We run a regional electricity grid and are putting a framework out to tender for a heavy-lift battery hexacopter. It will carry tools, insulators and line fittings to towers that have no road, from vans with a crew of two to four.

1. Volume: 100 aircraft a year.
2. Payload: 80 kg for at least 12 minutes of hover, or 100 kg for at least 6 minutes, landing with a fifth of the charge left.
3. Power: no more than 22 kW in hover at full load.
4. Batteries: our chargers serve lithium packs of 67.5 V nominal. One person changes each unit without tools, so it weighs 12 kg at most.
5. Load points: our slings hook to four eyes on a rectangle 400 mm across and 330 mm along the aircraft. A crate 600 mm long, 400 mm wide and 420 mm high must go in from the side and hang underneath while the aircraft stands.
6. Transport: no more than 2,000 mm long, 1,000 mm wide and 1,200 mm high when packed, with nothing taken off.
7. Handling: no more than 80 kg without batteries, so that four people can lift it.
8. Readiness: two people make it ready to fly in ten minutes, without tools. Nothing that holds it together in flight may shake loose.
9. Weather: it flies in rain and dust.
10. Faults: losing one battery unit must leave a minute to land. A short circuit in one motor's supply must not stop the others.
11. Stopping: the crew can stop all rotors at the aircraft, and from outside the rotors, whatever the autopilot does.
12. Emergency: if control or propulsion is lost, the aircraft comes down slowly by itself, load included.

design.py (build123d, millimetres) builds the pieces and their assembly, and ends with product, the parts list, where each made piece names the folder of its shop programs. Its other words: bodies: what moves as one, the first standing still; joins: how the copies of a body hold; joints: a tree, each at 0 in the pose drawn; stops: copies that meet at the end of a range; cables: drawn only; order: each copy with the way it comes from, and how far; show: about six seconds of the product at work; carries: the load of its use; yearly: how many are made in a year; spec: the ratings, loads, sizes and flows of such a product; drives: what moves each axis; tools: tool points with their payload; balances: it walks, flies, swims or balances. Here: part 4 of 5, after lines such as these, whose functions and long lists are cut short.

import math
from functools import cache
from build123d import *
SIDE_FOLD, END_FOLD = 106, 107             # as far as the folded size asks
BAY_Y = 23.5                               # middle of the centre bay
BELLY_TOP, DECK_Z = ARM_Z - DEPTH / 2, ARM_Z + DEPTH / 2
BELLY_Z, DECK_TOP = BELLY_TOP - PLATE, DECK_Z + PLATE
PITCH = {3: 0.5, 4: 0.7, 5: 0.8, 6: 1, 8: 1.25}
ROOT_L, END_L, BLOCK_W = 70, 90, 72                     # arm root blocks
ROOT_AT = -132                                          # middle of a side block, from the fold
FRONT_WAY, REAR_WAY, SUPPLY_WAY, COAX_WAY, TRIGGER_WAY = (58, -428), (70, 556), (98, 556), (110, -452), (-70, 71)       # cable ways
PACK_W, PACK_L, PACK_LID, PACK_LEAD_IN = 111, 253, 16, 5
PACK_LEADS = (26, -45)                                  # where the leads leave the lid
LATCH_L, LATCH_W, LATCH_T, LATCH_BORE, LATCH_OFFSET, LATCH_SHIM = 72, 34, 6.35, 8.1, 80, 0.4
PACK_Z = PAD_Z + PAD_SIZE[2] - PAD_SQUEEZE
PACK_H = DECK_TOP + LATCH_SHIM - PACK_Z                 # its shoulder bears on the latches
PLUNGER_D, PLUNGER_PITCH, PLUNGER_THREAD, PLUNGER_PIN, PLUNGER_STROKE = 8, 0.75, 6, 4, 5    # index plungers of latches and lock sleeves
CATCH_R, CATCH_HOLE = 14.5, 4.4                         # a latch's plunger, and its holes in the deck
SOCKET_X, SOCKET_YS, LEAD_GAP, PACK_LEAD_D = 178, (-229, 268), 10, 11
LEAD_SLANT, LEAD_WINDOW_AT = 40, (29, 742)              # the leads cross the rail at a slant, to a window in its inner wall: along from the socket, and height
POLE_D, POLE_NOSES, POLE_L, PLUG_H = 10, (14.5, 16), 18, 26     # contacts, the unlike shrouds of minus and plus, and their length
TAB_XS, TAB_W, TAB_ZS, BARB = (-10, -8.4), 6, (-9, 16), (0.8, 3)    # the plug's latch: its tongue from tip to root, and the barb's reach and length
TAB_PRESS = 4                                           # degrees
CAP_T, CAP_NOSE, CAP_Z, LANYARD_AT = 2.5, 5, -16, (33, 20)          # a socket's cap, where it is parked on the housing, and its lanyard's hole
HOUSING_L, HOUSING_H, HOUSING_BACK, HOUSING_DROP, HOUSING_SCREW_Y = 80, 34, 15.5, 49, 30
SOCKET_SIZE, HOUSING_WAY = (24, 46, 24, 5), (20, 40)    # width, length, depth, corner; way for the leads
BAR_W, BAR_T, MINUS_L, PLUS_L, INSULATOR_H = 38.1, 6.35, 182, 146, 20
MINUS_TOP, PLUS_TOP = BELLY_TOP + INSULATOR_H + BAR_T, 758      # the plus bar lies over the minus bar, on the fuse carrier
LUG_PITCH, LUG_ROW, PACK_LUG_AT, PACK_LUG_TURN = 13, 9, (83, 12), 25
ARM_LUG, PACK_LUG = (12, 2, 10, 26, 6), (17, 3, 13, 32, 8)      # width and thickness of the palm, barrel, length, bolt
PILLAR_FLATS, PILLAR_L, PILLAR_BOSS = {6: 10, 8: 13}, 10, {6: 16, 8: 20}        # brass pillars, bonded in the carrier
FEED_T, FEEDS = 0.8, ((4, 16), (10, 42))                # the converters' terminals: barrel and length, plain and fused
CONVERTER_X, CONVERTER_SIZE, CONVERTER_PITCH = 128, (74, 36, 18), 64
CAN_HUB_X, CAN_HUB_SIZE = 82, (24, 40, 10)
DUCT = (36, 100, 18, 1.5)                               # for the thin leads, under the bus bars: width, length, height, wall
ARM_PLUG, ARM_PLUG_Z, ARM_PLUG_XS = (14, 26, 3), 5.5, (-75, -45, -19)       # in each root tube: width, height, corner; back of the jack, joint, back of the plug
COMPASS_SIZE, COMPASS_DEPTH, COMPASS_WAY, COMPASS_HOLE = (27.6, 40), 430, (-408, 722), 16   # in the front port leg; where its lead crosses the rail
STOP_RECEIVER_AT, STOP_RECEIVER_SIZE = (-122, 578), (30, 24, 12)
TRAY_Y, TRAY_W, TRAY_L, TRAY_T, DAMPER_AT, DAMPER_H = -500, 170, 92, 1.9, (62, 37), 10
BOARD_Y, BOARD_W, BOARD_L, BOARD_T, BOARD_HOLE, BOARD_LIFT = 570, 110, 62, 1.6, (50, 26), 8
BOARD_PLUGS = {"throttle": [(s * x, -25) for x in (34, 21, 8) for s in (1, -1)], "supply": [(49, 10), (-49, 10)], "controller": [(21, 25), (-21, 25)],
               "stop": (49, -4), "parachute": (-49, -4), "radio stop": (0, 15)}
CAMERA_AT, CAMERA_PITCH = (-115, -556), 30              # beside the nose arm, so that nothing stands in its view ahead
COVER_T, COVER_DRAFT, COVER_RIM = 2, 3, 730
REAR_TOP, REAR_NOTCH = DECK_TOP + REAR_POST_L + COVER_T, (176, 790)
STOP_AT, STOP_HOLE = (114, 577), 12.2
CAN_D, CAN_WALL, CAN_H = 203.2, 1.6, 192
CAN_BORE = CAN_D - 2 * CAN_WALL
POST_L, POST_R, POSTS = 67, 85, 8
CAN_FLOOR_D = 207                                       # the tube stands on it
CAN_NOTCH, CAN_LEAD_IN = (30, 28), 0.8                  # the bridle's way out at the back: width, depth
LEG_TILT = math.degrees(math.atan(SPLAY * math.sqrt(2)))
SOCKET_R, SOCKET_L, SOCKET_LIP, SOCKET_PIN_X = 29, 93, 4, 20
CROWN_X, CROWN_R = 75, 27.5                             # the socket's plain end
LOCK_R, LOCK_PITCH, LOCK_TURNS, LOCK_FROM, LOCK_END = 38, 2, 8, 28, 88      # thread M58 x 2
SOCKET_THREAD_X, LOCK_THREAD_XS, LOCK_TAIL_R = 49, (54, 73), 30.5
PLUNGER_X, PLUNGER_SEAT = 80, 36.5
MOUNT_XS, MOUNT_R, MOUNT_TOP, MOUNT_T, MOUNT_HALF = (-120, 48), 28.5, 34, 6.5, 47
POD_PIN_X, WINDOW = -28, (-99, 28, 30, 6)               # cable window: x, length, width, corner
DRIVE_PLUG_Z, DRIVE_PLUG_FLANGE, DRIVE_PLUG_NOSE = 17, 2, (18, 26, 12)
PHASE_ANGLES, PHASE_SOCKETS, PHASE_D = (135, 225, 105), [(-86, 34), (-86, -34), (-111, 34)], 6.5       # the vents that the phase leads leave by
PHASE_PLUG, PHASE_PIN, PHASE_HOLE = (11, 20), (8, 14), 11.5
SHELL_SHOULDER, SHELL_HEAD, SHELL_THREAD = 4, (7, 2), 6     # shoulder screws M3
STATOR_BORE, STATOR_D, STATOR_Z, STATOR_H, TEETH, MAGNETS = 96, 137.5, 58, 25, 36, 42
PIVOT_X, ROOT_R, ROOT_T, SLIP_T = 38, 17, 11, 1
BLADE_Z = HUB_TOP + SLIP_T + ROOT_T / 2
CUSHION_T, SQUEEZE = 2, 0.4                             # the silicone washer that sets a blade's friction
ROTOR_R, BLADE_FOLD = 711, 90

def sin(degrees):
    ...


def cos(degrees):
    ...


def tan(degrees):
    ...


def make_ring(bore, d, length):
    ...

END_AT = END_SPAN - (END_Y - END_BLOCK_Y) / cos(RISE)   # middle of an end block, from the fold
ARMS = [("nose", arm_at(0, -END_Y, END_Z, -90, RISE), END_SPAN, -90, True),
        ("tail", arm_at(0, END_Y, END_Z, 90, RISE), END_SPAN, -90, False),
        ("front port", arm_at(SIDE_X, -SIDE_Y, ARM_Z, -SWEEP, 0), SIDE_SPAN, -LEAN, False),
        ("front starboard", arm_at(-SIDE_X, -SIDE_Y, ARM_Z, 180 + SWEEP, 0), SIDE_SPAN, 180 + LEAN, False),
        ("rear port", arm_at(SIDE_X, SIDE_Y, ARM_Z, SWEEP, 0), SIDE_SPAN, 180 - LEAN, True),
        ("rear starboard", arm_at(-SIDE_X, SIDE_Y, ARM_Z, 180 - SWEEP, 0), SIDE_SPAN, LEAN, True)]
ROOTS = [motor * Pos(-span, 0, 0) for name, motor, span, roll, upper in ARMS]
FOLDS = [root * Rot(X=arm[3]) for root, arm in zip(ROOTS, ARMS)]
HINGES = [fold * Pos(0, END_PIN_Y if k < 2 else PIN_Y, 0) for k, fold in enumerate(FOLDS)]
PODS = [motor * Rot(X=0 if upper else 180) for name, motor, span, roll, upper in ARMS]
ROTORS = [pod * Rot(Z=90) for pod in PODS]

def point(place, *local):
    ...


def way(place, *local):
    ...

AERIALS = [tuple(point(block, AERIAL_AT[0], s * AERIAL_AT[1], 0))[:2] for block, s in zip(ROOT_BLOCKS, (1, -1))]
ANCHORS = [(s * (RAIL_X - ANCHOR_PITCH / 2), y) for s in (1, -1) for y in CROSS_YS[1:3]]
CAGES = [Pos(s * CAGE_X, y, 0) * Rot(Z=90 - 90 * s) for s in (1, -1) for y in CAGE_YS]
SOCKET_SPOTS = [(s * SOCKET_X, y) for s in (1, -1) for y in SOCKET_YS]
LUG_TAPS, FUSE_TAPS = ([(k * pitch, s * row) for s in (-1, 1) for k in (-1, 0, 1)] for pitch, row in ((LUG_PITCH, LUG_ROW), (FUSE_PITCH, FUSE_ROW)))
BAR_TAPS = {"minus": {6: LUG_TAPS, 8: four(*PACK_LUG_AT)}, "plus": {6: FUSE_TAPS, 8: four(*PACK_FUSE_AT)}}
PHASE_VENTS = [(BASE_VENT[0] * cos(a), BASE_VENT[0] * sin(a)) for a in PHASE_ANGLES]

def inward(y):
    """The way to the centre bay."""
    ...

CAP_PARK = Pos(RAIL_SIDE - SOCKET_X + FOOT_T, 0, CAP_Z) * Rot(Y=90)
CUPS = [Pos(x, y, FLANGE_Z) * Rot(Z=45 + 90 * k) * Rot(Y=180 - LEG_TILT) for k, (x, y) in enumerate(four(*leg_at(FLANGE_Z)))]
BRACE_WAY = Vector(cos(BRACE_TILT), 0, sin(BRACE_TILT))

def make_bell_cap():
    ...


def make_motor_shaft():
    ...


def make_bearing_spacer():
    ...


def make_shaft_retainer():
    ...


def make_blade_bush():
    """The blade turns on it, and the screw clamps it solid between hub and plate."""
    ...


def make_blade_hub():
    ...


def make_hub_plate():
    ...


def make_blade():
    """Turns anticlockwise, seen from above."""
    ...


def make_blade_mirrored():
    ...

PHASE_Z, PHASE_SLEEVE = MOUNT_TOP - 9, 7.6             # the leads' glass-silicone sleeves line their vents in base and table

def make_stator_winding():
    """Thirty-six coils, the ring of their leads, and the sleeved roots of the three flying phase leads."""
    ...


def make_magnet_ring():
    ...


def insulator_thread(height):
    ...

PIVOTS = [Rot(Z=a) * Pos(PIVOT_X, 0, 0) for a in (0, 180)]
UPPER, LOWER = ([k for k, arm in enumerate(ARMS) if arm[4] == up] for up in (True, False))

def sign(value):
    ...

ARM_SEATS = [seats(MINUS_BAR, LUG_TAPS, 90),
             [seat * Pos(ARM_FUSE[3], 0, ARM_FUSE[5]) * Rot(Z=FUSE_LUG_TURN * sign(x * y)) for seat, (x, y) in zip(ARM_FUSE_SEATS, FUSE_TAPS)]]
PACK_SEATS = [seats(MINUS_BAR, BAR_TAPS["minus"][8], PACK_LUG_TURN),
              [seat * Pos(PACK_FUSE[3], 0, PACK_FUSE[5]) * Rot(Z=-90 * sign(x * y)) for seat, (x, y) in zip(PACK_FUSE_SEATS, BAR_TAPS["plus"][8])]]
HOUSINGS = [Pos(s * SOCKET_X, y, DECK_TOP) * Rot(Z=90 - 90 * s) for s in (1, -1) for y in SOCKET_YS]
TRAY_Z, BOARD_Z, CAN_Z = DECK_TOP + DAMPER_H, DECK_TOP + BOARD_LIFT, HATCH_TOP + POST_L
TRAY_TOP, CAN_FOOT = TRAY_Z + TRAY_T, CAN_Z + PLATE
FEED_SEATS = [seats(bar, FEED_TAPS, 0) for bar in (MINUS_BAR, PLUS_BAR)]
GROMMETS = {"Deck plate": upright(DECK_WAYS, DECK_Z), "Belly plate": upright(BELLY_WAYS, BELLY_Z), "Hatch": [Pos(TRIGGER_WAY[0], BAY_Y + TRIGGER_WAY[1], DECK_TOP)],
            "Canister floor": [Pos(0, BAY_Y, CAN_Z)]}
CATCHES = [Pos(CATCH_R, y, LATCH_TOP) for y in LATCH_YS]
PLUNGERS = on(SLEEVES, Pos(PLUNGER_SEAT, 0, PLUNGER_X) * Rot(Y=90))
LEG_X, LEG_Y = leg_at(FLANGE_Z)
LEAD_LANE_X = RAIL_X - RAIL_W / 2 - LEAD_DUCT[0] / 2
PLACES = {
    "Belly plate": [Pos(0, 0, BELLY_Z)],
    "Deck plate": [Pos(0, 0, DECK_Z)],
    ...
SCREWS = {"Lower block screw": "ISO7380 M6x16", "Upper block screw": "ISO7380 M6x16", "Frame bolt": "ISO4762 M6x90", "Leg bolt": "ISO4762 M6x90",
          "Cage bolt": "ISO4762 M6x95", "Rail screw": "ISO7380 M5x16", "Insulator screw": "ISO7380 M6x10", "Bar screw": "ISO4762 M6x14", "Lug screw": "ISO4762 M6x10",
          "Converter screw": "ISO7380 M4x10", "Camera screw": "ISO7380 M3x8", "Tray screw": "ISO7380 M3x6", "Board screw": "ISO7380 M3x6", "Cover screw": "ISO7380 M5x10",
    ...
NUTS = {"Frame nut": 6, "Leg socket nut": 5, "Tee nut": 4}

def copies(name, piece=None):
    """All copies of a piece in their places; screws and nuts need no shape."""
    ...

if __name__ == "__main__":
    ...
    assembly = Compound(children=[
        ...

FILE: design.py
        *copies("Stator winding", make_stator_winding()),  # Stator winding
        *copies("Bearing outer ring", make_ring(22.8, 35, 10)),  # Bearing outer ring
        *copies("Bearing inner ring", make_ring(17, 22.8, 10)),  # Bearing inner ring
        *copies("Bearing spacer", make_bearing_spacer()),  # Bearing spacer
        *copies("Motor shaft", make_motor_shaft()),  # Motor shaft
        *copies("Shaft retainer", make_shaft_retainer()),  # Shaft retainer
        *copies("Retainer screw"),  # Retainer screw
        *copies("Bell cap", make_bell_cap()),  # Bell cap
        *copies("Magnet ring", make_magnet_ring()),  # Magnet ring
        *copies("Ring screw"),  # Ring screw
        *copies("Blade hub", make_blade_hub()),  # Blade hub
        *copies("Hub screw"),  # Hub screw
        *copies("Hub plate", make_hub_plate()),  # Hub plate
        *copies("Inner blade washer", make_ring(12.2, 32, SLIP_T)),  # Inner blade washer
        *copies("Outer blade washer", make_ring(12.2, 32, SLIP_T)),  # Outer blade washer
        *copies("Blade cushion", make_ring(12.2, 32, CUSHION_T)),  # Blade cushion
        *copies("Blade bush", make_blade_bush()),  # Blade bush
        *copies("Blade screw"),  # Blade screw
        *copies("Upper blade", make_blade()),  # Upper blade
        *copies("Lower blade", make_blade_mirrored()),  # Lower blade
    ])


# ---- The product
def every(*names):
    return [f"{name}-{k + 1}" for name in names for k in range(len(PLACES[name]))]


def share(part, of, *names):
    """Those copies that belong to one of several like groups."""
    return [copy for name in names for copy in every(name)[part * len(PLACES[name]) // of:(part + 1) * len(PLACES[name]) // of]]


def of_arm(k, *names):
    """The copies on arm k. Tube, Root tube, Block, Fork, Socket, Bush and Blade stand for the kind that this arm has."""
    kinds = {"Tube": ("End arm tube", "Side arm tube"), "Root tube": ("End root tube", "Side root tube"), "Block": ("End block", "Root block"),
             "Fork": ("End fork", "Fork"), "Socket": ("End socket", "Arm socket"), "Bush": ("End hinge bush", "Hinge bush")}
    found = []
    for name in names:
        if name in kinds:
            found += share(k, 2, kinds[name][0]) if k < 2 else share(k - 2, 4, kinds[name][1])
        elif name == "Blade":
            found += share(UPPER.index(k), 3, "Upper blade") if k in UPPER else share(LOWER.index(k), 3, "Lower blade")
        else:
            found += share(k, len(ARMS), name)
    return found


def grommets_in(piece):
    return [copy for copy, place in zip(every("Grommet"), PLACES["Grommet"]) if place in GROMMETS[piece]]


def place_of(copy):
    name, number = copy.rsplit("-", 1)
    return PLACES[name][int(number) - 1]


def xyz(vector):
    return [round(v, 6) for v in vector]


def put(things, direction, travel):
    return [{"put": things, "from": xyz(direction), "travel": travel}]


def fit(things, travel, *local):
    """Steps that bring copies in along an axis of their own, z unless another is given; those that come the same way go together."""
    steps = {}
    for copy in things:
        steps.setdefault(tuple(round(v, 5) + 0.0 for v in way(place_of(copy), *(local or (0, 0, 1)))), []).append(copy)
    return [step for direction, together in steps.items() for step in put(together, direction, travel)]


def group(name, *steps):
    return [{"group": name, "steps": [step for some in steps for step in some]}]


def first(things):
    return [{"put": things}]


UP, DOWN = (0, 0, 1), (0, 0, -1)


def root_steps(k):
    name, out = f"{ARMS[k][0]} root", way(ROOTS[k], 1, 0, 0)
    return group(name, first(of_arm(k, "Block")), put(of_arm(k, "Root tube"), out, 100), fit(of_arm(k, "Block pin"), 20), put(of_arm(k, "Root bung"), out, 60),
                 put(share(k, 2, "Mouth seal"), out, 100) if k < 2 else [], put(of_arm(k, "Fork"), out, 95),
                 fit(of_arm(k, "Fork screw"), 15)) + put([f"@{name}"], UP, 60)


def arm_steps(k):
    name, out, up = ARMS[k][0], way(PODS[k], 1, 0, 0), way(PODS[k], 0, 0, 1)

    def of(*names):
        return of_arm(k, *names)

    low, high = zip(of("Bearing outer ring"), of("Bearing inner ring"))
    bell = group(f"{name} bell", first(of("Bell cap")), put(of("Motor shaft"), up, 60), put(of("Magnet ring"), -up, 20), fit(of("Ring screw"), 12))
    motor = group(f"{name} motor", first(of("Motor base")), put(list(low), -up, 30), put(of("Bearing spacer"), up, 40), put(list(high), up, 15),
                  put(of("Stator stack", "Stator winding"), up, 50), bell, put([f"@{name} bell"], up, 50), put(of("Shaft retainer"), -up, 20),
                  fit(of("Retainer screw"), 30))
    # The finished leads go in by the window, arm plug first, once the mount sits on the tube; motor and speed controller then plug in, and either comes off alone.
    arm = group(f"{name} arm", first(of("Socket")), fit(of("Bush"), 14), put(of("Tube"), out, 90), fit(of("Socket pin"), 10),
                put(of("Lock sleeve"), out, ARMS[k][2]), [{"put": of("Stop ring"), "in_place": "wound"}], fit(of("Lock plunger", "Lock plunger pin"), 15),
                put(of("Motor mount"), out, 135), fit(of("Mount pin"), 10), put(of("Slit seal"), -up, 20), fit(of("Clamp screw"), 25),
                put(of("Navigation light"), out, 50), put(of("Drive plug"), up, 25), put(of("Plug gasket"), up, 15),
                motor, put([f"@{name} motor"], up, 20), fit(of("Base screw"), 20), put(of("Speed controller"), up, 70), fit(of("Controller screw"), 20),
                put(of("Phase seal"), -up, 25), put(of("Phase plug"), -up, 25),
                fit(of("Pod shell"), 90, 0, 1, 0), fit(of("Pod shell mirrored"), 90, 0, -1, 0), fit(of("Shell screw"), 45))
    brake = put(share(k, 2, "Brake lining"), way(FOLDS[k], 0, 1, 0), 40) + put(share(k, 2, "Brake plate"), way(FOLDS[k], 0, 1, 0), 40) if k < 2 else []
    return (arm + put(of("Arm plug"), out, 100) + put([f"@{name} arm"], out, 60) + brake
            + fit(of("Hinge pin"), 70) + fit(of("Disc springs"), 15) + fit(of("Hinge washer"), 10) + fit(of("Hinge screw"), 20))


def rotor_steps(k):
    up = way(PODS[k], 0, 0, 1)
    return [step for name, travel in (("Blade hub", 10), ("Hub screw", 35), ("Blade bush", 10), ("Inner blade washer", 20), ("Blade", 30), ("Outer blade washer", 10),
                                      ("Blade cushion", 10), ("Hub plate", 10), ("Blade screw", 35)) for step in put(of_arm(k, name), up, travel)]


def cage_steps(k):
    return group(f"cage {k + 1}", first(share(k, 4, "Cage strap")), fit(share(k, 4, "Cage side"), 10), fit(share(k, 4, "Side pad"), 10)) + put([f"@cage {k + 1}"], DOWN, 100)


def leg_steps(side):
    leg, steps = f"Leg-{side + 1}", []
    for k in ((0, 3), (1, 2))[side]:
        steps += group(f"leg socket {k + 1}", first([f"Leg flange-{k + 1}"]), put([f"Leg socket-{k + 1}"], DOWN, 20))
        steps += put([f"@leg socket {k + 1}"], way(CUPS[k], 0, 0, -1), 40) + fit([f"Leg socket bolt-{k + 1}"], 55) + fit([f"Leg socket nut-{k + 1}"], 15)
    compass, grommet = (fit(every("Compass"), COMPASS_DEPTH + 50, 0, 0, -1), fit(every("Compass grommet"), 15)) if side == 0 else ([], [])
    return group(f"leg {side + 1}", first([leg]), [{"put": share(side, 2, "Foot"), "along": leg}], compass, steps, grommet)


def terminal_steps(*names):
    """Each name with the numbers of its copies, laid on one another from above."""
    return [step for name, start, end in names for step in put(every(name)[start:end], UP, 70)]


def brace_steps(k):
    saddles = share(k, 2, "Brace saddle")
    return group(f"brace {k + 1}", first([f"Brace-{k + 1}"]), fit(saddles, 35, *-BRACE_WAY), fit(share(k, 2, "Brace pin"), 35))


DECK_POST_NUTS, HATCH_POST_NUTS = every("Post nut")[:-POSTS], every("Post nut")[-POSTS:]
ORDER = [
    *first(every("Belly plate")), *put(every("Pilot camera", "Converter", "CAN hub", "Signal duct", "Low insulator"), UP, 30),
    *fit(every("Camera screw", "Converter screw") + every("Insulator screw")[:2], 15),
    *(step for k in range(6) for step in root_steps(k)), *fit(every("Lower block screw"), 20),
    *put(every("Port rail", "Starboard rail"), UP, 90), *put(every("Cross member"), UP, 90), *put(every("Crush sleeve", "Outboard spacer"), UP, 85),
    *fit(every("Rivet nut", "Rail grommet"), 15), *put(grommets_in("Belly plate"), UP, 10),

    {"put": every("Edging"), "in_place": "wound"},                  # cut from the reel and laid round each window
    *fit(every("Lead duct")[::2], 30, 0, -1, 0), *fit(every("Lead duct")[1::2], 30, 0, 1, 0), *put(every("Trunking"), UP, 80),
    # The arms' leads, finished with lugs and jack, are laid in the open frame. The minus level is screwed down,
    # and lacquered but for the seats of the pack lugs, before the fuse carrier covers it.
    *({"put": [jack], "path": [xyz(way(root, -1, 0, 0) * 215), [0, 0, 120]]} for jack, root in zip(every("Arm jack"), ROOTS)),
    *terminal_steps(("Bus bar", 0, 1), ("Cable lug", 0, 6), ("Ring terminal", 0, 2), ("Lock washer", 0, 6), ("Lock washer", 18, 20), ("Lug screw", 0, 6),
                    ("Bar screw", 0, 2), ("Terminal screw", 0, 2)),
    *group("fuse carrier", first(every("Fuse carrier")), fit(every("Pillar", "Pack pillar"), 15),
           terminal_steps(("Fuse bar", 0, 1), ("Fuse link", 0, 6), ("Pack fuse", 0, 4), ("Lock washer", 6, 12), ("Lock washer", 20, 22), ("Pack lock washer", 0, 4),
                          ("Lug screw", 6, 12), ("Bar screw", 2, 4), ("Pack screw", 0, 4))),
    *put(["@fuse carrier"], UP, 80), *fit(every("Insulator screw")[2:], 15),
    *terminal_steps(("Cable lug", 6, 12), ("Fused terminal", 0, 2), ("Lock washer", 12, 18), ("Lug screw", 12, 18), ("Terminal screw", 2, 4)),
    *group("deck", first(every("Deck plate")), fit(every("Latch nut") + DECK_POST_NUTS, 10), put(grommets_in("Deck plate"), UP, 10)),
    *put(["@deck"], UP, 60), *put(every("Lead grommet"), UP, 12),
    *fit(every("Upper block screw"), 20), *fit(every("Frame bolt"), 95),
    # A socket's finished leads go down through its housing, lugs first, out into the empty battery bay and along the open duct, and are bolted through the hatch.
    *put(every("Socket housing"), UP, 60), *fit(every("Arm clip"), 30, 1, 0, 0), *fit(every("Rail screw"), 80), *put(every("Pack socket"), UP, 30),
    *({"put": [lug], "path": [[0, 4 * sign(y), 2], [0, 0, 34], [-16 * sign(x), 0, 0], [0, 0, 70]]} for lug, (x, y) in zip(every("Pack lug"), BAR_TAPS["minus"][8])),
    *terminal_steps(("Pack lug", 4, 8), ("Pack lock washer", 4, 12), ("Pack screw", 4, 8), ("Pillar screw", 0, 4)),
    *(step for k in range(4) for step in cage_steps(k)),
    *put(every("Bridle anchor"), UP, 20), *fit(every("Cage bolt", "Anchor bolt"), 105), *fit(every("Frame nut", "Eye nut"), 20), *put(every("Pack pad"), UP, 230),
    *group("undercarriage", leg_steps(0), first(["@leg 1"]), brace_steps(0), put(["@brace 1"], (-1, 0, 0), 40), brace_steps(1), put(["@brace 2"], (-1, 0, 0), 40),
           leg_steps(1), put(["@leg 2"], (-1, 0, 0), 40), fit(every("Brace cap"), 30, -1, 0, 0), fit(every("Brace screw"), 15),
           put(every("Skid tie"), UP, 40), fit(every("Tee half"), 30), fit(every("Tee screw", "Tie bolt"), 45), fit(every("Tee nut"), 12)),
    *put(["@undercarriage"], DOWN, 160), *fit(every("Leg bolt"), 95),
    *fit(every("Clip liner"), 20), *fit(every("Socket cap"), 10),
    *(step for k in range(6) for step in arm_steps(k)),
    *fit(every("Damper", "Board standoff", "Canopy post", "Rear cover post", "Satellite antenna", "Whip antenna"), 15),
    *put(every("Avionics tray", "Power board"), UP, 110), *fit(every("Tray screw", "Board screw"), 12),
    *put(every("Flight controller", "Satellite receiver", "Radio link"), UP, 100),
    *group("hatch", first(every("Hatch")), fit(HATCH_POST_NUTS, 10), put(grommets_in("Hatch"), UP, 10), fit(every("Canister post"), 15),
           group("canister", first(every("Canister floor")), put(every("Canister"), UP, 20), put(grommets_in("Canister floor"), UP, 205)),
           put(["@canister"], UP, 30), fit(every("Canister screw"), 215), put(every("Parachute"), UP, 210),
           group("lid", first(every("Canister lid")), [{"put": every("Lid ring"), "in_place": "wound"}]), put(["@lid"], UP, 30)),
    *put(["@hatch"], UP, 30), *fit(every("Hatch screw"), 15),
    *put(every("Canopy"), UP, 170),
    *group("rear cover", first(every("Rear cover")), put(every("Stop button"), UP, 25), put(every("Stop button nut", "Stop receiver"), DOWN, 30)),
    *put(["@rear cover"], UP, 115), *fit(every("Cover screw"), 12),
    *(step for k in range(6) for step in rotor_steps(k)),
    *put(every("Battery pack"), UP, 230), *put(every("Latch washer"), UP, 10), *put(every("Pack latch"), UP, 10), *put(every("Latch thrust washer"), UP, 10),
    *fit(every("Latch screw"), 25), *fit(every("Latch plunger", "Latch plunger pin"), 15), *put(every("Pack plug", "Plug tongue"), UP, 25),
]

ARM_PIECES = ("Socket", "Bush", "Socket pin", "Stop ring", "Tube", "Motor mount", "Mount pin", "Slit seal", "Clamp screw", "Pod shell", "Pod shell mirrored",
              "Shell screw", "Drive plug", "Plug gasket", "Speed controller", "Controller screw", "Phase plug", "Phase seal", "Navigation light", "Motor base",
              "Base screw", "Stator stack", "Stator winding", "Bearing outer ring")
ROTOR_PIECES = ("Bell cap", "Bearing inner ring", "Bearing spacer", "Motor shaft", "Shaft retainer", "Retainer screw", "Magnet ring", "Ring screw", "Blade hub",
                "Hub screw", "Hub plate", "Inner blade washer", "Outer blade washer", "Blade cushion", "Blade bush", "Blade screw")
BODIES, JOINTS, STOPS, DRIVES, JOINS = {"frame": []}, [], [], [], []
STOWED, PULLED, UNLOCKED, FOLDED = {}, {}, {}, {}


def pair(ones, others, how):
    JOINS.extend([a, b, how] for a, b in zip(ones, others * (len(ones) // len(others)) if len(others) == 1 else others))


def joint(name, kind, parent, place, axis, **more):
    JOINTS.append({"name": name, "type": kind, "on": parent, "moves": name.replace(" fold", " arm"), "at": xyz(place.position), "axis": xyz(way(place, *axis)), **more})


for k, (name, motor, span, roll, upper) in enumerate(ARMS):
    fork, socket, sleeve, ring, plunger, pin, tube, hub = of_arm(k, "Fork", "Socket", "Lock sleeve", "Stop ring", "Lock plunger", "Lock plunger pin", "Tube", "Blade hub")
    BODIES |= {f"{name} arm": of_arm(k, *ARM_PIECES), f"{name} lock": [sleeve, plunger], f"{name} plunger": [pin], f"{name} rotor": of_arm(k, *ROTOR_PIECES)}
    stow = 75 if name == "tail" else BLADE_FOLD                     # the tail's blades straddle its fork
    blades, pull = {f"{name} blade 1": stow, f"{name} blade 2": -stow}, {f"{name} plunger": PLUNGER_STROKE}
    unlock, fold = {f"{name} lock": 360 * LOCK_TURNS}, END_FOLD if k < 2 else SIDE_FOLD
    STOWED, PULLED, UNLOCKED, FOLDED = STOWED | blades, PULLED | pull, UNLOCKED | unlock, FOLDED | {f"{name} fold": fold}
    # The sleeve holds an arm open. Folded, the clips hold the side arms, and the hinge's friction the nose and tail arms.
    joint(f"{name} fold", "hinge", "frame", HINGES[k], UP, range=[0, fold], after=blades | pull | unlock, holds_by=[sleeve, fork])
    joint(f"{name} lock", "screw", f"{name} arm", FOLDS[k], (1, 0, 0), range=[0, 360 * LOCK_TURNS], pitch=LOCK_PITCH, after=pull, holds_by=[pin, socket])
    joint(f"{name} plunger", "slide", f"{name} lock", PLUNGERS[k], UP, range=[0, PLUNGER_STROKE], holds_by=[plunger, pin])
    joint(f"{name} rotor", "hinge", f"{name} arm", PODS[k] * Pos(0, 0, STATOR_Z), UP)
    DRIVES.append({"joint": f"{name} rotor", "by": of_arm(k, "Stator stack", "Magnet ring"), "rated": 18, "peak": 35, "speed": 2300 * 6, "brake": False})
    stowed = [socket, fork] if k < 2 else [f"Clip liner-{(2, 4, 1, 3)[k - 2]}", tube]
    STOPS += [{"joint": f"{name} fold", "at": 0, "between": [socket, fork]}, {"joint": f"{name} fold", "at": fold, "between": stowed},
              {"joint": f"{name} lock", "at": 0, "between": [sleeve, fork]}, {"joint": f"{name} lock", "at": 360 * LOCK_TURNS, "between": [sleeve, ring]}]
    for label, blade, washer, pivot in zip(blades, of_arm(k, "Blade"), of_arm(k, "Outer blade washer"), PIVOTS):
        BODIES[label] = [blade]
        joint(label, "hinge", f"{name} rotor", ROTORS[k] * pivot * Pos(0, 0, BLADE_Z), UP, range=[-BLADE_FOLD, BLADE_FOLD], holds_by=[washer, blade])
        STOPS += [{"joint": label, "at": s * BLADE_FOLD, "between": [blade, hub]} for s in (1, -1)]
    pair(of_arm(k, "Block", "Fork"), of_arm(k, "Root tube"), "glue")
    pair([socket], [tube], "glue")
    pair(of_arm(k, "Bush"), [socket], "press")
    pair(of_arm(k, "Root bung"), of_arm(k, "Root tube"), "glue")
    pair(of_arm(k, "Arm jack"), of_arm(k, "Root bung"), "snap")
    pair(of_arm(k, "Arm plug"), of_arm(k, "Arm jack"), "press")     # its sprung contacts and its latch are not drawn
    pair(of_arm(k, "Slit seal"), of_arm(k, "Motor mount"), "glue")  # laid in with sealant
    pair(of_arm(k, "Motor mount"), [tube], "clamp")
    pair(of_arm(k, "Navigation light"), of_arm(k, "Motor mount"), "glue")
    pair(of_arm(k, "Stator stack"), of_arm(k, "Motor base"), "glue")
    pair(of_arm(k, "Retainer screw"), of_arm(k, "Motor shaft"), "glue")     # high-strength thread-locker
    pair(of_arm(k, "Phase plug"), of_arm(k, "Speed controller"), "press")   # their sprung contacts are drawn as they sit
    pair(of_arm(k, "Bearing outer ring"), of_arm(k, "Motor base"), "glue")
    pair(of_arm(k, "Bearing inner ring", "Bell cap"), of_arm(k, "Motor shaft"), "press")

for k in range(4):
    latch, catch, pack, plug, tongue = (f"{what} {k + 1}" for what in ("latch", "catch", "pack", "plug", "tongue"))
    plunger, pin = f"Latch plunger-{k + 1}", f"Latch plunger pin-{k + 1}"
    BODIES |= {latch: [f"Pack latch-{k + 1}", plunger], catch: [pin], pack: [f"Battery pack-{k + 1}"], plug: [f"Pack plug-{k + 1}"], tongue: [f"Plug tongue-{k + 1}"]}
    joint(latch, "hinge", "frame", PLACES["Pack latch"][k], UP, after={catch: PLUNGER_STROKE}, holds_by=[pin, "Deck plate-1"])
    joint(catch, "slide", latch, CATCHES[k], UP, range=[0, PLUNGER_STROKE], holds_by=[plunger, pin])
    joint(plug, "slide", "frame", PLACES["Pack plug"][k], UP, range=[0, 20], loose=True, after={tongue: TAB_PRESS})
    joint(tongue, "hinge", plug, PLACES["Pack plug"][k] * Pos(TAB_XS[1], 0, TAB_ZS[1]), (0, -1, 0), range=[0, TAB_PRESS], holds_by=BODIES[plug] + BODIES[tongue])
    joint(pack, "slide", "frame", PLACES["Battery pack"][k], UP, range=[0, 220], comes_out=True, holds_by="hand",
          after={f"{what} {k % 2 * 2 + n}": to for what, to in (("catch", PLUNGER_STROKE), ("latch", 90)) for n in (1, 2)})
    pair(share(k, 4, "Cage side"), share(k, 4, "Cage strap"), "weld")       # TIG, stitched along the corners
    pair(share(k, 4, "Pack pad") + share(k, 4, "Side pad")[::2], share(k, 4, "Cage strap"), "glue")
    pair(share(k, 4, "Side pad")[:0:-2], share(k, 4, "Cage side"), "glue")
    pair([f"Socket cap-{k + 1}"], [f"Socket housing-{k + 1}"], "press")
    pair([f"Leg socket-{k + 1}"], [f"Leg flange-{k + 1}"], "weld")  # TIG, all round
    pair([f"Leg socket-{k + 1}"], [f"Leg-{1 if k in (0, 3) else 2}"], "glue")
    pair([f"Brace saddle-{k + 1}"], [f"Brace-{k // 2 + 1}"], "glue")
    pair([f"Brace pin-{k + 1}"], [f"Brace saddle-{k + 1}"], "press")      # a spring pin, drawn as it sits in its hole
    pair([f"Brace saddle-{k + 1}", f"Brace cap-{k + 1}"], [f"Leg-{1 if k in (0, 3) else 2}"], "clamp")
    pair([f"Foot-{k + 1}"], [f"Leg-{k // 2 + 1}"], "press")         # stretched on
    pair([f"Leg-{k // 2 + 1}"], [f"Tee half-{k + 1}"], "clamp")
pair(every("Clip liner"), every("Arm clip"), "glue")
pair(every("Latch nut") + DECK_POST_NUTS, every("Deck plate"), "press")     # clinched, the sheet flowing into their groove
pair(HATCH_POST_NUTS, every("Hatch"), "press")
pair(every("Signal duct", "Trunking", "CAN hub"), every("Belly plate"), "glue")
pair(every("Pillar", "Pack pillar"), every("Fuse carrier"), "glue")
pair(every("Compass"), ["Leg-1"], "glue")
pair(every("Compass grommet"), ["Leg flange-4"], "snap")
pair(every("Stop receiver"), every("Rear cover"), "glue")
pair(every("Edging"), [piece for piece in every("Cross member", "Port rail", "Starboard rail") for window in range(2)], "glue")
pair(every("Lead duct"), [rail for rail in every("Port rail", "Starboard rail") for bay in range(2)], "glue")
pair(every("Pack socket"), every("Socket housing"), "glue")
pair(every("Flight controller", "Satellite receiver", "Radio link"), every("Avionics tray"), "glue")        # foam tape, which peels off and is not drawn
pair(share(0, 2, "Rivet nut"), every("Port rail"), "crimp")         # the bulge behind the wall is not drawn
pair(share(1, 2, "Rivet nut"), every("Starboard rail"), "crimp")
for piece in GROMMETS:
    pair(grommets_in(piece), every(piece), "snap")
pair(every("Rail grommet") + share(0, 2, "Lead grommet"), every("Port rail"), "snap")
pair(share(1, 2, "Lead grommet"), every("Starboard rail"), "snap")
pair(every("Mouth seal"), every("End root tube"), "press")          # stretched on
pair(every("Canister floor"), every("Canister"), "weld")            # TIG, stitched
pair(every("Lid ring"), every("Canister"), "press")                 # the foam is squeezed 26%, and holds the lid by friction
pair(every("Lid ring"), every("Canister lid"), "glue")


# ---- Electrics
# Main bus, 67.5 V (75.6 V full), 330 A in loaded hover and 850 A at full thrust: four 18-cell packs in parallel, each by its slow 300 A fuse,
#   two 35 mm2 leads, a latching touch-proof anti-spark plug, two more leads in a duct beside the rail, and a second 300 A fuse at the plus bar,
#   so that a faulty lead is cut off at both ends. On two packs, each path carries 165 A in hover and 425 A in bursts of seconds.
#   Pulling the plugs isolates the aircraft; a socket without its pack flies capped.
# Packs: each one's board sends current, cell voltages and temperature through the CAN contacts of its plug to the hub of its side, and each hub has its
#   own lead to the flight controller. This will not arm on a weak pack, and calls for a landing when one falls silent or stops delivering.
# Each motor: three 10 mm2 flying leads, plugged into its 200 A speed controller. This sits on the drive plug, which brings two 16 mm2 leads from
#   the bus bars (142 A at most, 180 A fuse link at the plus bar) and one throttle and telemetry lead from the power board, all by way of
#   the plug in the root tube, and feeds the navigation light. The motors have no brakes and no encoders.
# Compass: in the front port leg, 400 mm below the nearest power lead, and fed by the flight controller, whose own compass is not used.
# 12 V, 2 x 5 A: two converters, each fed from the bus bars through its own 2 A fuse, each to its own inlet of the power board. There every
#   branch draws on both through diodes, and has its own fuse: the two regulators, and radio and camera by way of the flight controller's terminals.
# 5 V, 2 x 2 A: two regulators, each by its own lead to one of the flight controller's two supply inputs, and on to the satellite receiver.
#   Both leads carry all six throttles, which cross the board through resistors only: a dead rail or a loose plug stops no motor.
# There is no mains and no earth: both poles are insulated from the frame, and no metal of the frame carries current.
# Stop: the button on the rear cover, and the receiver of the hand-held stop switch, which has a radio link of its own and is fed by the power board.
#   Either clamps all six throttle lines at the board, whatever the flight controller does. The crew stops the rotors by radio from outside their ring,
#   and latches the button before working between them. Both close to stop, so that a broken lead does no harm in flight; the controller
#   reads them, and wants to see each work before it arms.
# Parachute: its own trigger and cell clamp the throttles at the power board directly, whatever the flight controller does.
# Leads of several cores are drawn as one, and their small latching plugs are left out
def run(body, corners, radius):
    """Points and headings of a cable that runs straight from corner to corner, and bends round each."""
    corners = [Vector(c) for c in corners]
    ways = [(b - a).normalized() for a, b in zip(corners, corners[1:])]
    through = [(corners[0], ways[0])]
    for corner, u, v in zip(corners[1:], ways, ways[1:]):
        half = u.get_angle(v) / 2
        if half > 0.1:
            through += [(corner - u * radius * tan(half), u), (corner + (v - u).normalized() * radius * (1 / cos(half) - 1), (u + v).normalized()),
                        (corner + v * radius * tan(half), v)][::1 if half > 15 else 2]
    through.append((corners[-1], ways[-1]))
    kept = [a for a, b in zip(through, through[1:]) if (a[0] - b[0]).length > 0.5] + through[-1:]
    return [[body, xyz(at), xyz(heading)] for at, heading in kept]


CABLES = []
POLES, BEND = ("black rubber", "red rubber"), 3.15                  # minus and plus; the radius of a bend, in diameters
SIGNAL_ZS, SIGNAL_PITCH = (720, 725.5), 5.5                         # two layers of thin leads along the spine, under the power leads
POWER_PITCH, PLUS_Z, ARM_TURN_Y, ROWS = 8.7, 761, 466, (453, 459, 465)      # in the trunking; where leads leave the spine
TUBE_LANES = {1: ARM_PLUG_Z + 9, 0: ARM_PLUG_Z, -1: ARM_PLUG_Z - 7.5}       # plus, minus and throttle, over a root tube's axis
PACK_LANE_ZS, DATA_Z, DATA_LEAD_X = (737.5, 749.5), 728.5, 5        # minus, plus and CAN lead in their duct
COIL_X, COIL_L, COIL_R, POD_LANE = 120, 280, 17, (9.5, -9)
BOARD_TOP, ARCH_ZS, HOLE_PITCH, COAX_Z = BOARD_Z + BOARD_T, (815, 821, 827), 4.7, 771.5


def cable(d, finish, *stretches):
    CABLES.append({"d": d, "finish": finish, "through": [spot for body, corners in stretches for spot in run(body, corners, BEND * d)]})


def from_board(plug, hole, slot, z):
    """Up from a plug of the power board, and down through the deck to a height; three leads lie side by side in a grommet."""
    x, y = plug[0], BOARD_Y + plug[1]
    down = (math.copysign(hole[0] + (slot - 1) * HOLE_PITCH, x), hole[1])
    return [(x, y, BOARD_TOP), (x, y, ARCH_ZS[slot]), (*down, ARCH_ZS[slot]), (*down, z)]


def into_spine(corners, row, lane):
    """Forward under the deck, and across into a lane."""
    x, y, z = corners[-1]
    return [*corners, (x, row, z), (lane, row, z)]


def arm_lead(k, d, finish, corners, level):
    """To the jack in the root tube, and from its plug through the fold to the drive plug: level is 1 for plus, 0 for minus, -1 for the throttle.
    Loose turns in the arm tube pay out the 70 mm that folding takes, and half a turn more brings an inverted pod the same poles on the same sides."""
    root, arm, height, phase = ROOTS[k], f"{ARMS[k][0]} arm", TUBE_LANES[level], 90 * level
    mouth_x, wound = (END_AT - END_L / 2 if k < 2 else ROOT_AT - ROOT_L / 2) - 20, 720 if ARMS[k][4] else 900
    cable(d, finish, ("frame", [*corners, point(root, mouth_x, 0, height), point(root, ARM_PLUG_XS[0], 0, height)]))
    spots = [((40, 0, height), (1, 0, 0))]
    for a in range(0, wound + 1, 90):
        y, z = COIL_R * cos(phase + a), COIL_R * sin(phase + a)
        spots.append(((COIL_X + COIL_L * a / wound, y, z), (COIL_L / math.radians(wound), -z, y)))
    spots.append(((COIL_X + COIL_L + 40, (COIL_R - 2) * cos(phase + wound + 50), (COIL_R - 2) * sin(phase + wound + 50)), (1, 0, 0)))
    beside = {1: -POD_LANE[0], 0: POD_LANE[0], -1: 0}[level]
    rising = [point(PODS[k], x, beside, z) for x, z in ((-145, POD_LANE[1]), (WINDOW[0], POD_LANE[1]), (WINDOW[0], DRIVE_PLUG_Z))]
    CABLES.append({"d": d, "finish": finish, "through": [
        ["frame", xyz(point(root, ARM_PLUG_XS[2], 0, height)), xyz(way(root, 1, 0, 0))],
        *([arm, xyz(point(root, *at)), xyz(way(root, *heading).normalized())] for at, heading in spots), *run(arm, rising, BEND * d)]})


def out_of(seat, lug, further=0):
    """The end of a lug's barrel, or a point further along it."""
    return point(seat, lug[3] + further, 0, lug[2] / 2 + 0.5)


for k, (name, motor, span, roll, upper) in enumerate(ARMS):
    end, side = math.copysign(1, motor.position.Y), (0, 0, 1, -1, 1, -1)[k]
    lane, arm, turn_y = side * POWER_PITCH, f"{name} arm", end * (ARM_TURN_Y if side else 440)
    minus, plus = (both[LUG_TAPS.index((side * LUG_PITCH, end * LUG_ROW))] for both in ARM_SEATS)
    low = out_of(minus, ARM_LUG).Z
    arm_lead(k, 8, POLES[0], [out_of(minus, ARM_LUG), out_of(minus, ARM_LUG, 10), (lane, BAY_Y + end * 85, low), (lane, turn_y, low)], 0)
    arm_lead(k, 8, POLES[1], [out_of(plus, ARM_LUG), out_of(plus, ARM_LUG, 13), (lane, BAY_Y + end * 115, PLUS_Z), (lane, turn_y, PLUS_Z)], 1)
    down = from_board(BOARD_PLUGS["throttle"][k], REAR_WAY, k // 2, SIGNAL_ZS[0] if k < 4 else 733)
    if end < 0:
        throttle = [*into_spine(down, ROWS[1 if side else 2], side * SIGNAL_PITCH), (side * SIGNAL_PITCH, turn_y, SIGNAL_ZS[0])]
    else:
        throttle = [*down, (down[-1][0], ARM_TURN_Y, down[-1][2])] if side else into_spine(down, ARM_TURN_Y + 2, 0)
    arm_lead(k, 4, "black rubber", throttle, -1)
    for vent, socket, low in zip(PHASE_VENTS, PHASE_SOCKETS, (-7, -7, -15)):
        cable(PHASE_D, "black rubber", (arm, [point(PODS[k], *at) for at in ((*vent, PHASE_Z), (*vent, low), (*socket, low), (*socket, MOUNT_TOP - PHASE_PLUG[1]))]))
    cable(3, "black rubber", (arm, [point(PODS[k], x, 0, z) for x, z in ((WINDOW[0] + 10, DRIVE_PLUG_Z), (WINDOW[0] + 10, 5), (MOUNT_XS[1] - 12, 5))]))

for k, (cage, housing, (socket_x, socket_y)) in enumerate(zip(CAGES, HOUSINGS, SOCKET_SPOTS)):
    side, to_bay, x = sign(socket_x), inward(socket_y), math.copysign(LEAD_LANE_X, socket_x)
    minus, plus = (next(seat for seat in both if sign(seat.position.X) == side and inward(seat.position.Y) == to_bay) for both in PACK_SEATS)
    low, high = (out_of(seat, PACK_LUG) for seat in (minus, plus))
    to_minus = [(x, low.Y - to_bay * abs(x - low.X) * tan(PACK_LUG_TURN), PACK_LANE_ZS[0]), out_of(minus, PACK_LUG, 6), low]
    to_plus = [(x, BAY_Y - to_bay * 125, PACK_LANE_ZS[1]), (x, high.Y, PLUS_TOP), out_of(plus, PACK_LUG, 16), high]
    to_hub = [(x, BAY_Y - to_bay * 55, DATA_Z), *((side * (CAN_HUB_X + 6), BAY_Y - to_bay * y, z) for y, z in ((55, DATA_Z), (35, 713), (CAN_HUB_SIZE[1] / 2, 713)))]
    for (u, v), d, z, finish, sheath, onward in (((0, -LEAD_GAP), PACK_LEAD_D, PACK_LANE_ZS[0], POLES[0], POLES[1], to_minus),
                                                 ((0, LEAD_GAP), PACK_LEAD_D, PACK_LANE_ZS[1], POLES[1], POLES[1], to_plus),
                                                 ((DATA_LEAD_X, 0), 3, DATA_Z, POLES[0], POLES[0], to_hub)):
        start = point(housing, u, v, HOUSING_H - SOCKET_SIZE[2])
        cable(d, finish, ("frame", [start, (start.X, start.Y, z), (x, start.Y + to_bay * abs(start.X - x) / tan(LEAD_SLANT), z), *onward]))
        lid, plug = point(cage, PACK_LEADS[0], PACK_LEADS[1] + v, PACK_Z + PACK_H + PACK_LID), point(housing, 0, v, HOUSING_H + PLUG_H)
        near, far = (Vector(at.X, at.Y, plug.Z + BEND * PACK_LEAD_D + 1) for at in (lid, plug))
        CABLES.append({"d": d, "finish": sheath, "through": run(f"pack {k + 1}", [lid, near, near + (far - near) * 0.44], BEND * PACK_LEAD_D)
                       + run(f"plug {k + 1}", [near + (far - near) * 0.56, far, plug], BEND * PACK_LEAD_D)})
    face, (y, z) = CAP_PARK.position.X, LANYARD_AT
    cable(1.5, "black fabric", ("frame", [point(housing, *at) for at in ((face + CAP_T / 2, SOCKET_SIZE[1] / 2, CAP_Z), (face + CAP_T / 2, y, CAP_Z), (face + 6, y, z),
                                                                         (face - CAP_NOSE, y, z))]))

CONVERTER_TOP, UNIT_TOP, CONTROLLER_BACK = BELLY_TOP + CONVERTER_SIZE[2], TRAY_TOP + 15, TRAY_Y + 41
for both, (d, length), finish, x in zip(FEED_SEATS, FEEDS, POLES, (CONVERTER_X - 12, CONVERTER_X)):
    for seat in both:
        start = point(seat, length, 0, d / 2 + 0.3)
        over = (math.copysign(x, start.X), BAY_Y)
        cable(3, finish, ("frame", [start, (*over, start.Z), (*over, CONVERTER_TOP)]))
for s, supply, controller in zip((1, -1), BOARD_PLUGS["supply"], BOARD_PLUGS["controller"]):
    x, y, lane = s * CONVERTER_X, BAY_Y + DUCT[1] / 2 + 20, s * 2 * SIGNAL_PITCH
    cable(4, "black rubber", ("frame", [*into_spine(from_board(supply, SUPPLY_WAY, 1, SIGNAL_ZS[1]), ROWS[0], lane), (lane, y, SIGNAL_ZS[1]), (x, y, SIGNAL_ZS[1]),
                                        (x, y - 24, 718), (x, BAY_Y + CONVERTER_SIZE[0] / 2, 718)]))
    x, y = s * (CAN_HUB_X - 6), BAY_Y - DUCT[1] / 2 - 16
    from_hub = [(x, BAY_Y - CAN_HUB_SIZE[1] / 2, 713), (x, y, 713), (lane, y, SIGNAL_ZS[1])]
    for corners, z, beside, high, inlet in ((into_spine(from_board(controller, SUPPLY_WAY, 2, SIGNAL_ZS[0]), ROWS[0], lane), SIGNAL_ZS[0], 3, 809, 10),
                                            (from_hub, SIGNAL_ZS[1], -3, 803, 18)):
        up = (s * (FRONT_WAY[0] + beside), FRONT_WAY[1] + 3)
        cable(4, "black rubber", ("frame", [*corners, (lane, up[1], z), (*up, z), (*up, high), (s * inlet, up[1], high), (s * inlet, CONTROLLER_BACK, high)]))
up, (y, z) = (FRONT_WAY[0] - 3, FRONT_WAY[1] - 3), COMPASS_WAY
cable(3, "black rubber", ("frame", [point(CUPS[3], 10, 0, COMPASS_DEPTH), point(CUPS[3], 10, 0, 10 / tan(LEG_TILT)), (LEG_X, -LEG_Y, z), (LEG_X, y, z), (110, y, z),
                                    (80, up[1], z), (*up, z), (*up, 826), (14, -470, 826), (14, -470, UNIT_TOP - 1)]))
cable(3, "black rubber", ("frame", [(BOARD_PLUGS["stop"][0], BOARD_Y + BOARD_PLUGS["stop"][1], z) for z in (BOARD_TOP, REAR_TOP - 18)]
                          + [(STOP_AT[0] - 6, STOP_AT[1], REAR_TOP - 18)]))
y, z = BOARD_Y + BOARD_PLUGS["radio stop"][1], REAR_TOP - COVER_T - STOP_RECEIVER_SIZE[2] / 2
cable(3, "black rubber", ("frame", [(0, y, BOARD_TOP), (0, y, 811), (-80, y, 811), (-95, y, z), (STOP_RECEIVER_AT[0] + STOP_RECEIVER_SIZE[0] / 2, y, z)]))
TRIGGER_AT = (TRIGGER_WAY[0], BAY_Y + TRIGGER_WAY[1] + 5)
cable(3, "black rubber", ("frame", [*into_spine(from_board(BOARD_PLUGS["parachute"], SUPPLY_WAY, 0, SIGNAL_ZS[1]), ROWS[1], 0), (0, 150, SIGNAL_ZS[1]),
                                    (0, TRIGGER_AT[1], 733), (*TRIGGER_AT, 733), (*TRIGGER_AT, 815), (0, BAY_Y, 835), (0, BAY_Y, CAN_FOOT + 3)]))
CAMERA_WAY = (3 - FRONT_WAY[0], FRONT_WAY[1] - 3)
cable(3, "black rubber", ("frame", [(CAMERA_AT[0], CAMERA_AT[1] + 10, 717), (CAMERA_AT[0], -510, 717), (CAMERA_WAY[0], -510, 717), (*CAMERA_WAY, 717), (*CAMERA_WAY, 826),
                                    (-46, -478, 826), (-46, -478, UNIT_TOP)]))
for side, (x, y) in zip((1, -1), AERIALS):
    cable(3, "black rubber", ("frame", [(side * 23, TRAY_Y, 806), (side * 33, TRAY_Y, 806)]))
    onward = [(100, -510, 806), (77, -510, 806)] if side > 0 else [(-100, -490, 822), (-50, -510, 838), (55, -510, 838), (55, -510, UNIT_TOP)]
    cable(3, "black rubber", ("frame", [(x - side * 12, y, DECK_TOP + 2.4), (side * 125, y - 10, DECK_TOP + 2.4), *onward]))
    hole = (side * (FRONT_WAY[0] + 3), FRONT_WAY[1] - 3)
    onward = [(*hole, 841), (30, -490, 841), (-60, -490, 838), (-60, -490, UNIT_TOP)] if side > 0 else [(*hole, 828), (-66, -478, 828), (-66, -478, UNIT_TOP)]
    cable(3, "black rubber", ("frame", [(x - side * 9, y, BELLY_Z - 2.5), (side * COAX_WAY[0], COAX_WAY[1], BELLY_Z - 10), (side * COAX_WAY[0], COAX_WAY[1], COAX_Z),
                                        (*hole, COAX_Z), *onward]))

# The parachute's aramid bridle, 25 kN a leg, lies outside the canister: the opening draws it out of the notch, and it then runs straight from the
# four anchors to the canopy. The break-away tape that holds it down till then is not drawn
for x, y in ANCHORS:
    s, front = math.copysign(1, x), y < BAY_Y
    beside, back, low, top = s * (10 if front else 3.3), BAY_Y + CAN_FLOOR_D / 2 + 3.5, DECK_TOP + 10, CAN_FOOT + CAN_H - CAN_NOTCH[1]
    lying = ([(x, y + 4, low + 8), (s * 131, y + 30, low), (s * 131, 112, low), (beside, back, low)] if front
             else [(s * 127, y + 2.5, low + 4), (s * 100, y + 12, low + 3), (beside, y + 12, low + 2), (beside, back, CAN_Z - 8)])
    cable(6, "black fabric", ("frame", [*lying, (beside, back, top + 2), (beside, BAY_Y + CAN_BORE / 2 - 1, top + 10)]))

BLACK, GREY, SILVER = "#161616 anodised", "#b4b4b4 plastic", "aluminium"
BLACK_PLASTIC, AL, HARD_AL, SHEET_AL = "#181818 plastic", "aluminium 6061-T6", "aluminium 7075-T6", "aluminium 5052-H32"


def made(name, material, finish, **more):
    return {name: {"folder": name.lower().replace(" ", "_"), "material": material, "finish": finish, **more}}


def bought(name, what, material, finish, grams, *threads):
    return {name: {"bought": what, "material": material, "finish": finish, "grams": grams, **({"threads": list(threads)} if threads else {})}}


def thread(male, d, start, end, pitch=None):
    return {"male": male, "d": d, "pitch": pitch or PITCH[d], "from": list(start), "to": list(end)}


def standoff(name, size, length, grams):
    return bought(name, f"hexagon standoff M{size} x {length}, male-female", "aluminium", BLACK, grams,
                  thread(True, size, (0, 0, 0), (0, 0, -size - 3)), thread(False, size, (0, 0, length), (0, 0, length - min(2 * size, length - 2))))


def insulator(name, height, grams):
    deep = insulator_thread(height)
    return bought(name, f"bus bar insulator M6, {height} high", "polyester resin", "#a02820 plastic", grams,
                  thread(False, 6, (0, 0, 0), (0, 0, deep)), thread(False, 6, (0, 0, height), (0, 0, height - deep)))


def pillar(name, size, grams):
    return bought(name, f"brass hexagon pillar M{size} x {PILLAR_L}, tapped through", "brass", "nickel", grams, thread(False, size, (0, 0, 0), (0, 0, -PILLAR_L)))


def plunger_unit(name):
    what = f"stainless index plunger with rest position, pin {PLUNGER_PIN}, M{PLUNGER_D} x {PLUNGER_PITCH} x {PLUNGER_THREAD}"
    return {**bought(name, what, "stainless steel", "blackened steel", 4, thread(True, PLUNGER_D, (0, 0, 0), (0, 0, -PLUNGER_THREAD), PLUNGER_PITCH)),
            **bought(f"{name} pin", what, "stainless steel", BLACK_PLASTIC, 4)}


MOTOR = "frameless outer-rotor brushless motor 138 x 25, 45 rpm/V, 75 V 8 kW"
PACK_PLUG = "latching touch-proof anti-spark power plug, 2 power and 4 signal contacts, 100 V, 300 A, 500 A for 60 s"
SOCKET_THREAD = thread(True, 2 * SOCKET_R, (CROWN_X, 0, 0), (SOCKET_THREAD_X, 0, 0), LOCK_PITCH)
PIECES = {
    **made("Belly plate", AL, BLACK), **made("Deck plate", AL, BLACK), **made("Hatch", AL, BLACK), **made("Port rail", AL, BLACK), **made("Starboard rail", AL, BLACK),
    **made("Cross member", AL, BLACK), **made("Crush sleeve", AL, BLACK), **made("Outboard spacer", AL, BLACK),
    **made("End block", AL, BLACK), **made("Root block", AL, BLACK),
    **made("Cage strap", SHEET_AL, "#222222 paint"), **made("Cage side", SHEET_AL, "#222222 paint"),
    **made("Arm clip", "PA6", BLACK_PLASTIC), **made("Pack pad", "foam", "black rubber"),
    **made("Clip liner", "rubber EPDM", "black rubber"), **made("Root bung", "rubber EPDM", "black rubber"),
    **made("Pack latch", AL, BLACK, threads=[thread(False, PLUNGER_D, (CATCH_R, 0, LATCH_T), (CATCH_R, 0, 0), PLUNGER_PITCH)]),
    **made("Socket housing", "PA6", BLACK_PLASTIC), **made("Bus bar", "copper", "tin"), **made("Fuse bar", "copper", "tin"), **made("Fuse carrier", "PA12", BLACK_PLASTIC),
    **made("Avionics tray", SHEET_AL, BLACK), **made("Power board", "FR4", "green plastic"),

    **made("Canopy", "ASA", GREY), **made("Rear cover", "ASA", "#9a9a9a plastic"), **made("Mouth seal", "rubber EPDM", "black rubber"),
    **made("Canister floor", AL, BLACK), **made("Canister", AL, BLACK), **made("Canister lid", AL, BLACK),
    **made("Leg", AL, SILVER), **made("Foot", "rubber EPDM", "black rubber"), **made("Leg flange", AL, BLACK), **made("Leg socket", AL, BLACK),
    **made("Brace", AL, "#262626 anodised"), **made("Brace saddle", AL, BLACK), **made("Brace cap", AL, BLACK), **made("Skid tie", AL, SILVER),
    **made("Tee half", "PA12", BLACK_PLASTIC), **made("Fork", HARD_AL, BLACK), **made("Hinge pin", "stainless steel 420", "stainless steel"),
    **made("End fork", HARD_AL, BLACK), **made("Brake plate", "stainless steel 304", "stainless steel"),
    **made("Arm socket", HARD_AL, BLACK, threads=[SOCKET_THREAD]), **made("End socket", HARD_AL, BLACK, threads=[SOCKET_THREAD]),
    **made("Lock sleeve", AL, BLACK, threads=[thread(False, 2 * SOCKET_R, *((0, 0, x) for x in LOCK_THREAD_XS[::-1]), LOCK_PITCH),
                                              thread(False, PLUNGER_D, (PLUNGER_SEAT, 0, PLUNGER_X), (LOCK_TAIL_R, 0, PLUNGER_X), PLUNGER_PITCH)]),
    **made("Motor mount", AL, BLACK), **made("Pod shell", "PC-ABS", BLACK_PLASTIC), **made("Pod shell mirrored", "PC-ABS", BLACK_PLASTIC),
    **made("Motor base", AL, BLACK), **made("Bearing spacer", AL, SILVER), **made("Motor shaft", "stainless steel 420", "stainless steel"),
    **made("Shaft retainer", HARD_AL, SILVER), **made("Bell cap", AL, BLACK), **made("Blade hub", HARD_AL, BLACK), **made("Hub plate", HARD_AL, BLACK),
    **made("Blade bush", "stainless steel 420", "stainless steel"),
    **{name: {"bought": size, "finish": "stainless steel"} for name, size in SCREWS.items()},
    **{name: {"bought": f"ISO10511 M{size}", "finish": "stainless steel"} for name, size in NUTS.items()},
    "Bearing outer ring": {"bought": "BEARING 6003"}, "Bearing inner ring": {"bought": "BEARING 6003"}, "Phase seal": {"bought": "ORING 8x1.5"},
    "Latch nut": {"bought": "CLINCH M6", "finish": "stainless steel"}, "Post nut": {"bought": "CLINCH M5", "finish": "stainless steel"},
    "Hinge washer": {"bought": "ISO7089 M8", "finish": "stainless steel"},
    **bought("Lid ring", "self-adhesive EPDM foam strip 6 x 5, 620 long", "foam", "black rubber", 3),
    **bought("Disc springs", "six stainless disc springs 25 x 12.2 x 1.5, in three nested pairs", "stainless steel", "stainless steel", 26),
    **bought("Brake lining", "sintered bronze friction washer 12.2 x 28 x 1.5, dry", "bronze", "bronze", 5),
    "Stop ring": {"bought": "stainless spiral retaining ring for a 55 mm shaft, two turns of 0.5 flat wire", "material": "stainless steel", "finish": "stainless steel",
                  "grams": 4.5, "flexible": True},
    **bought("Shell screw", "low-head shoulder screw 4 x 2.5, M3, with nylon patch", "stainless steel", "blackened steel", 1.1, thread(True, 3, (0, 0, 0), (0, 0, -SHELL_THREAD))),
    **bought("Side pad", "self-adhesive foam glide pad 50 x 20 x 2.4, PTFE-faced", "foam", "black rubber", 0.6),
    **bought("Slit seal", "closed-cell EPDM foam strip 3 x 5, 168 long", "foam", "black rubber", 0.4),
    **plunger_unit("Lock plunger"), **plunger_unit("Latch plunger"),
    **bought("Bridle anchor", "forged pad eye 68 x 20, breaking load 25 kN", "steel", "blackened steel", 55),
    **bought("Eye nut", "stainless eye nut M6, ring 28 x 16", "stainless steel", "stainless steel", 24, thread(False, 6, (0, 0, 0), (0, 0, 13))),
    **bought("Grommet", "rubber grommet 15 x 20", "rubber", "black rubber", 2), **bought("Rail grommet", "rubber grommet 13.5 x 16", "rubber", "black rubber", 0.7),
    **bought("Lead grommet", "oblong rubber grommet 17 x 37, for a 5 mm wall", "rubber", "black rubber", 1.7),
    **bought("Compass grommet", "rubber grommet 3 x 10, for a 6 mm wall", "rubber", "black rubber", 1),
    **bought("Edging", "self-adhesive rubber edge strip for 2 mm sheet, 200 long", "rubber", "black rubber", 3.5),
    **bought("Lock washer", "serrated safety washer M6, 6.4 x 10 x 1", "spring steel", "zinc steel", 0.4),
    **bought("Pack lock washer", "serrated safety washer M8, 8.4 x 13 x 1.2", "spring steel", "zinc steel", 0.7),
    **bought("Ring terminal", "crimp ring terminal 1.5 mm2, M4", "copper", "tin", 1),
    **bought("Fused terminal", "in-line fuse holder with M4 ring, fuse 2 A 125 V DC", "plastic", BLACK_PLASTIC, 5),
    **bought("Blade cushion", "silicone washer 12.2 x 32 x 2", "silicone", "black rubber", 1.6),
    **bought("Rivet nut", "blind rivet nut M5, small countersunk head, stainless", "stainless steel", "stainless steel", 1.5, thread(False, 5, (0, 0, 0), (0, 0, -10))),
    **bought("Battery pack", "lithium pack 18S 30 Ah, 67.5 V, with slow 300 A fuse, thermistor, and protection board with current sensor and CAN", "plastic", "#0c0c0c plastic", 10000),
    **bought("Latch washer", "PTFE washer 8.2 x 20 x 0.4", "PTFE", "white plastic", 0.3),
    **bought("Latch thrust washer", "PTFE-faced steel thrust washer 8.2 x 16 x 1", "steel", "blackened steel", 1.1),
    **bought("Latch screw", "shoulder screw ISO 7379 8 x 10, M6", "stainless steel", "blackened steel", 11, thread(True, 6, (0, 0, 0), (0, 0, -11))),
    **bought("Pack socket", "touch-proof anti-spark power socket, 2 power pins and 4 signal pins, 100 V, 300 A, 500 A for 60 s", "PA6", BLACK_PLASTIC, 70),
    **bought("Pack plug", PACK_PLUG, "PA6", BLACK_PLASTIC, 69),
    "Plug tongue": {"bought": PACK_PLUG, "material": "PA6", "finish": BLACK_PLASTIC, "grams": 1, "flexible": True},
    **bought("Socket cap", "silicone sealing cap of the power socket, with lanyard", "silicone", "black rubber", 4),
    **insulator("Low insulator", INSULATOR_H, 16), **pillar("Pillar", 6, 5), **pillar("Pack pillar", 8, 8),
    **bought("Cable lug", "insulated crimp cable lug 16 mm2, M6", "copper", "tin", 8), **bought("Pack lug", "insulated crimp cable lug 35 mm2, M8", "copper", "tin", 16),
    **bought("Fuse link", "fuse link BS 88-4, 180 A 150 V DC, 41.8 mm centres", "copper", "white plastic", 31),
    **bought("Pack fuse", "fuse link BS 88-4, 300 A 150 V DC, 52 mm centres", "copper", "white plastic", 85),
    **bought("Signal duct", "self-adhesive cable duct 36 x 18, 100 long", "PVC", "#8a8a8a plastic", 20),
    **bought("Trunking", "self-adhesive trunking 30 x 60 with lid and two dividers, 264 long", "PVC", BLACK_PLASTIC, 100),
    **bought("Lead duct", "self-adhesive mini trunking 40 x 15 with lid, 90 long", "PVC", BLACK_PLASTIC, 13),
    **bought("Arm jack", "keyed in-line jack with bulkhead ridge, 2 x 150 A and 6 x 2 A", "PA6", BLACK_PLASTIC, 18),
    **bought("Arm plug", "keyed latching in-line plug, 2 x 150 A and 6 x 2 A", "PA6", BLACK_PLASTIC, 16),
    **bought("CAN hub", "potted isolating CAN splitter, 3 ports, 5 V 0.3 W", "plastic", BLACK_PLASTIC, 12),
    **bought("Compass", "potted CAN magnetometer 5 V 0.2 W", "plastic", BLACK_PLASTIC, 30),
    **bought("Stop receiver", "868 MHz remote stop receiver 5 V 0.3 W, with built-in antenna", "plastic", BLACK_PLASTIC, 14),
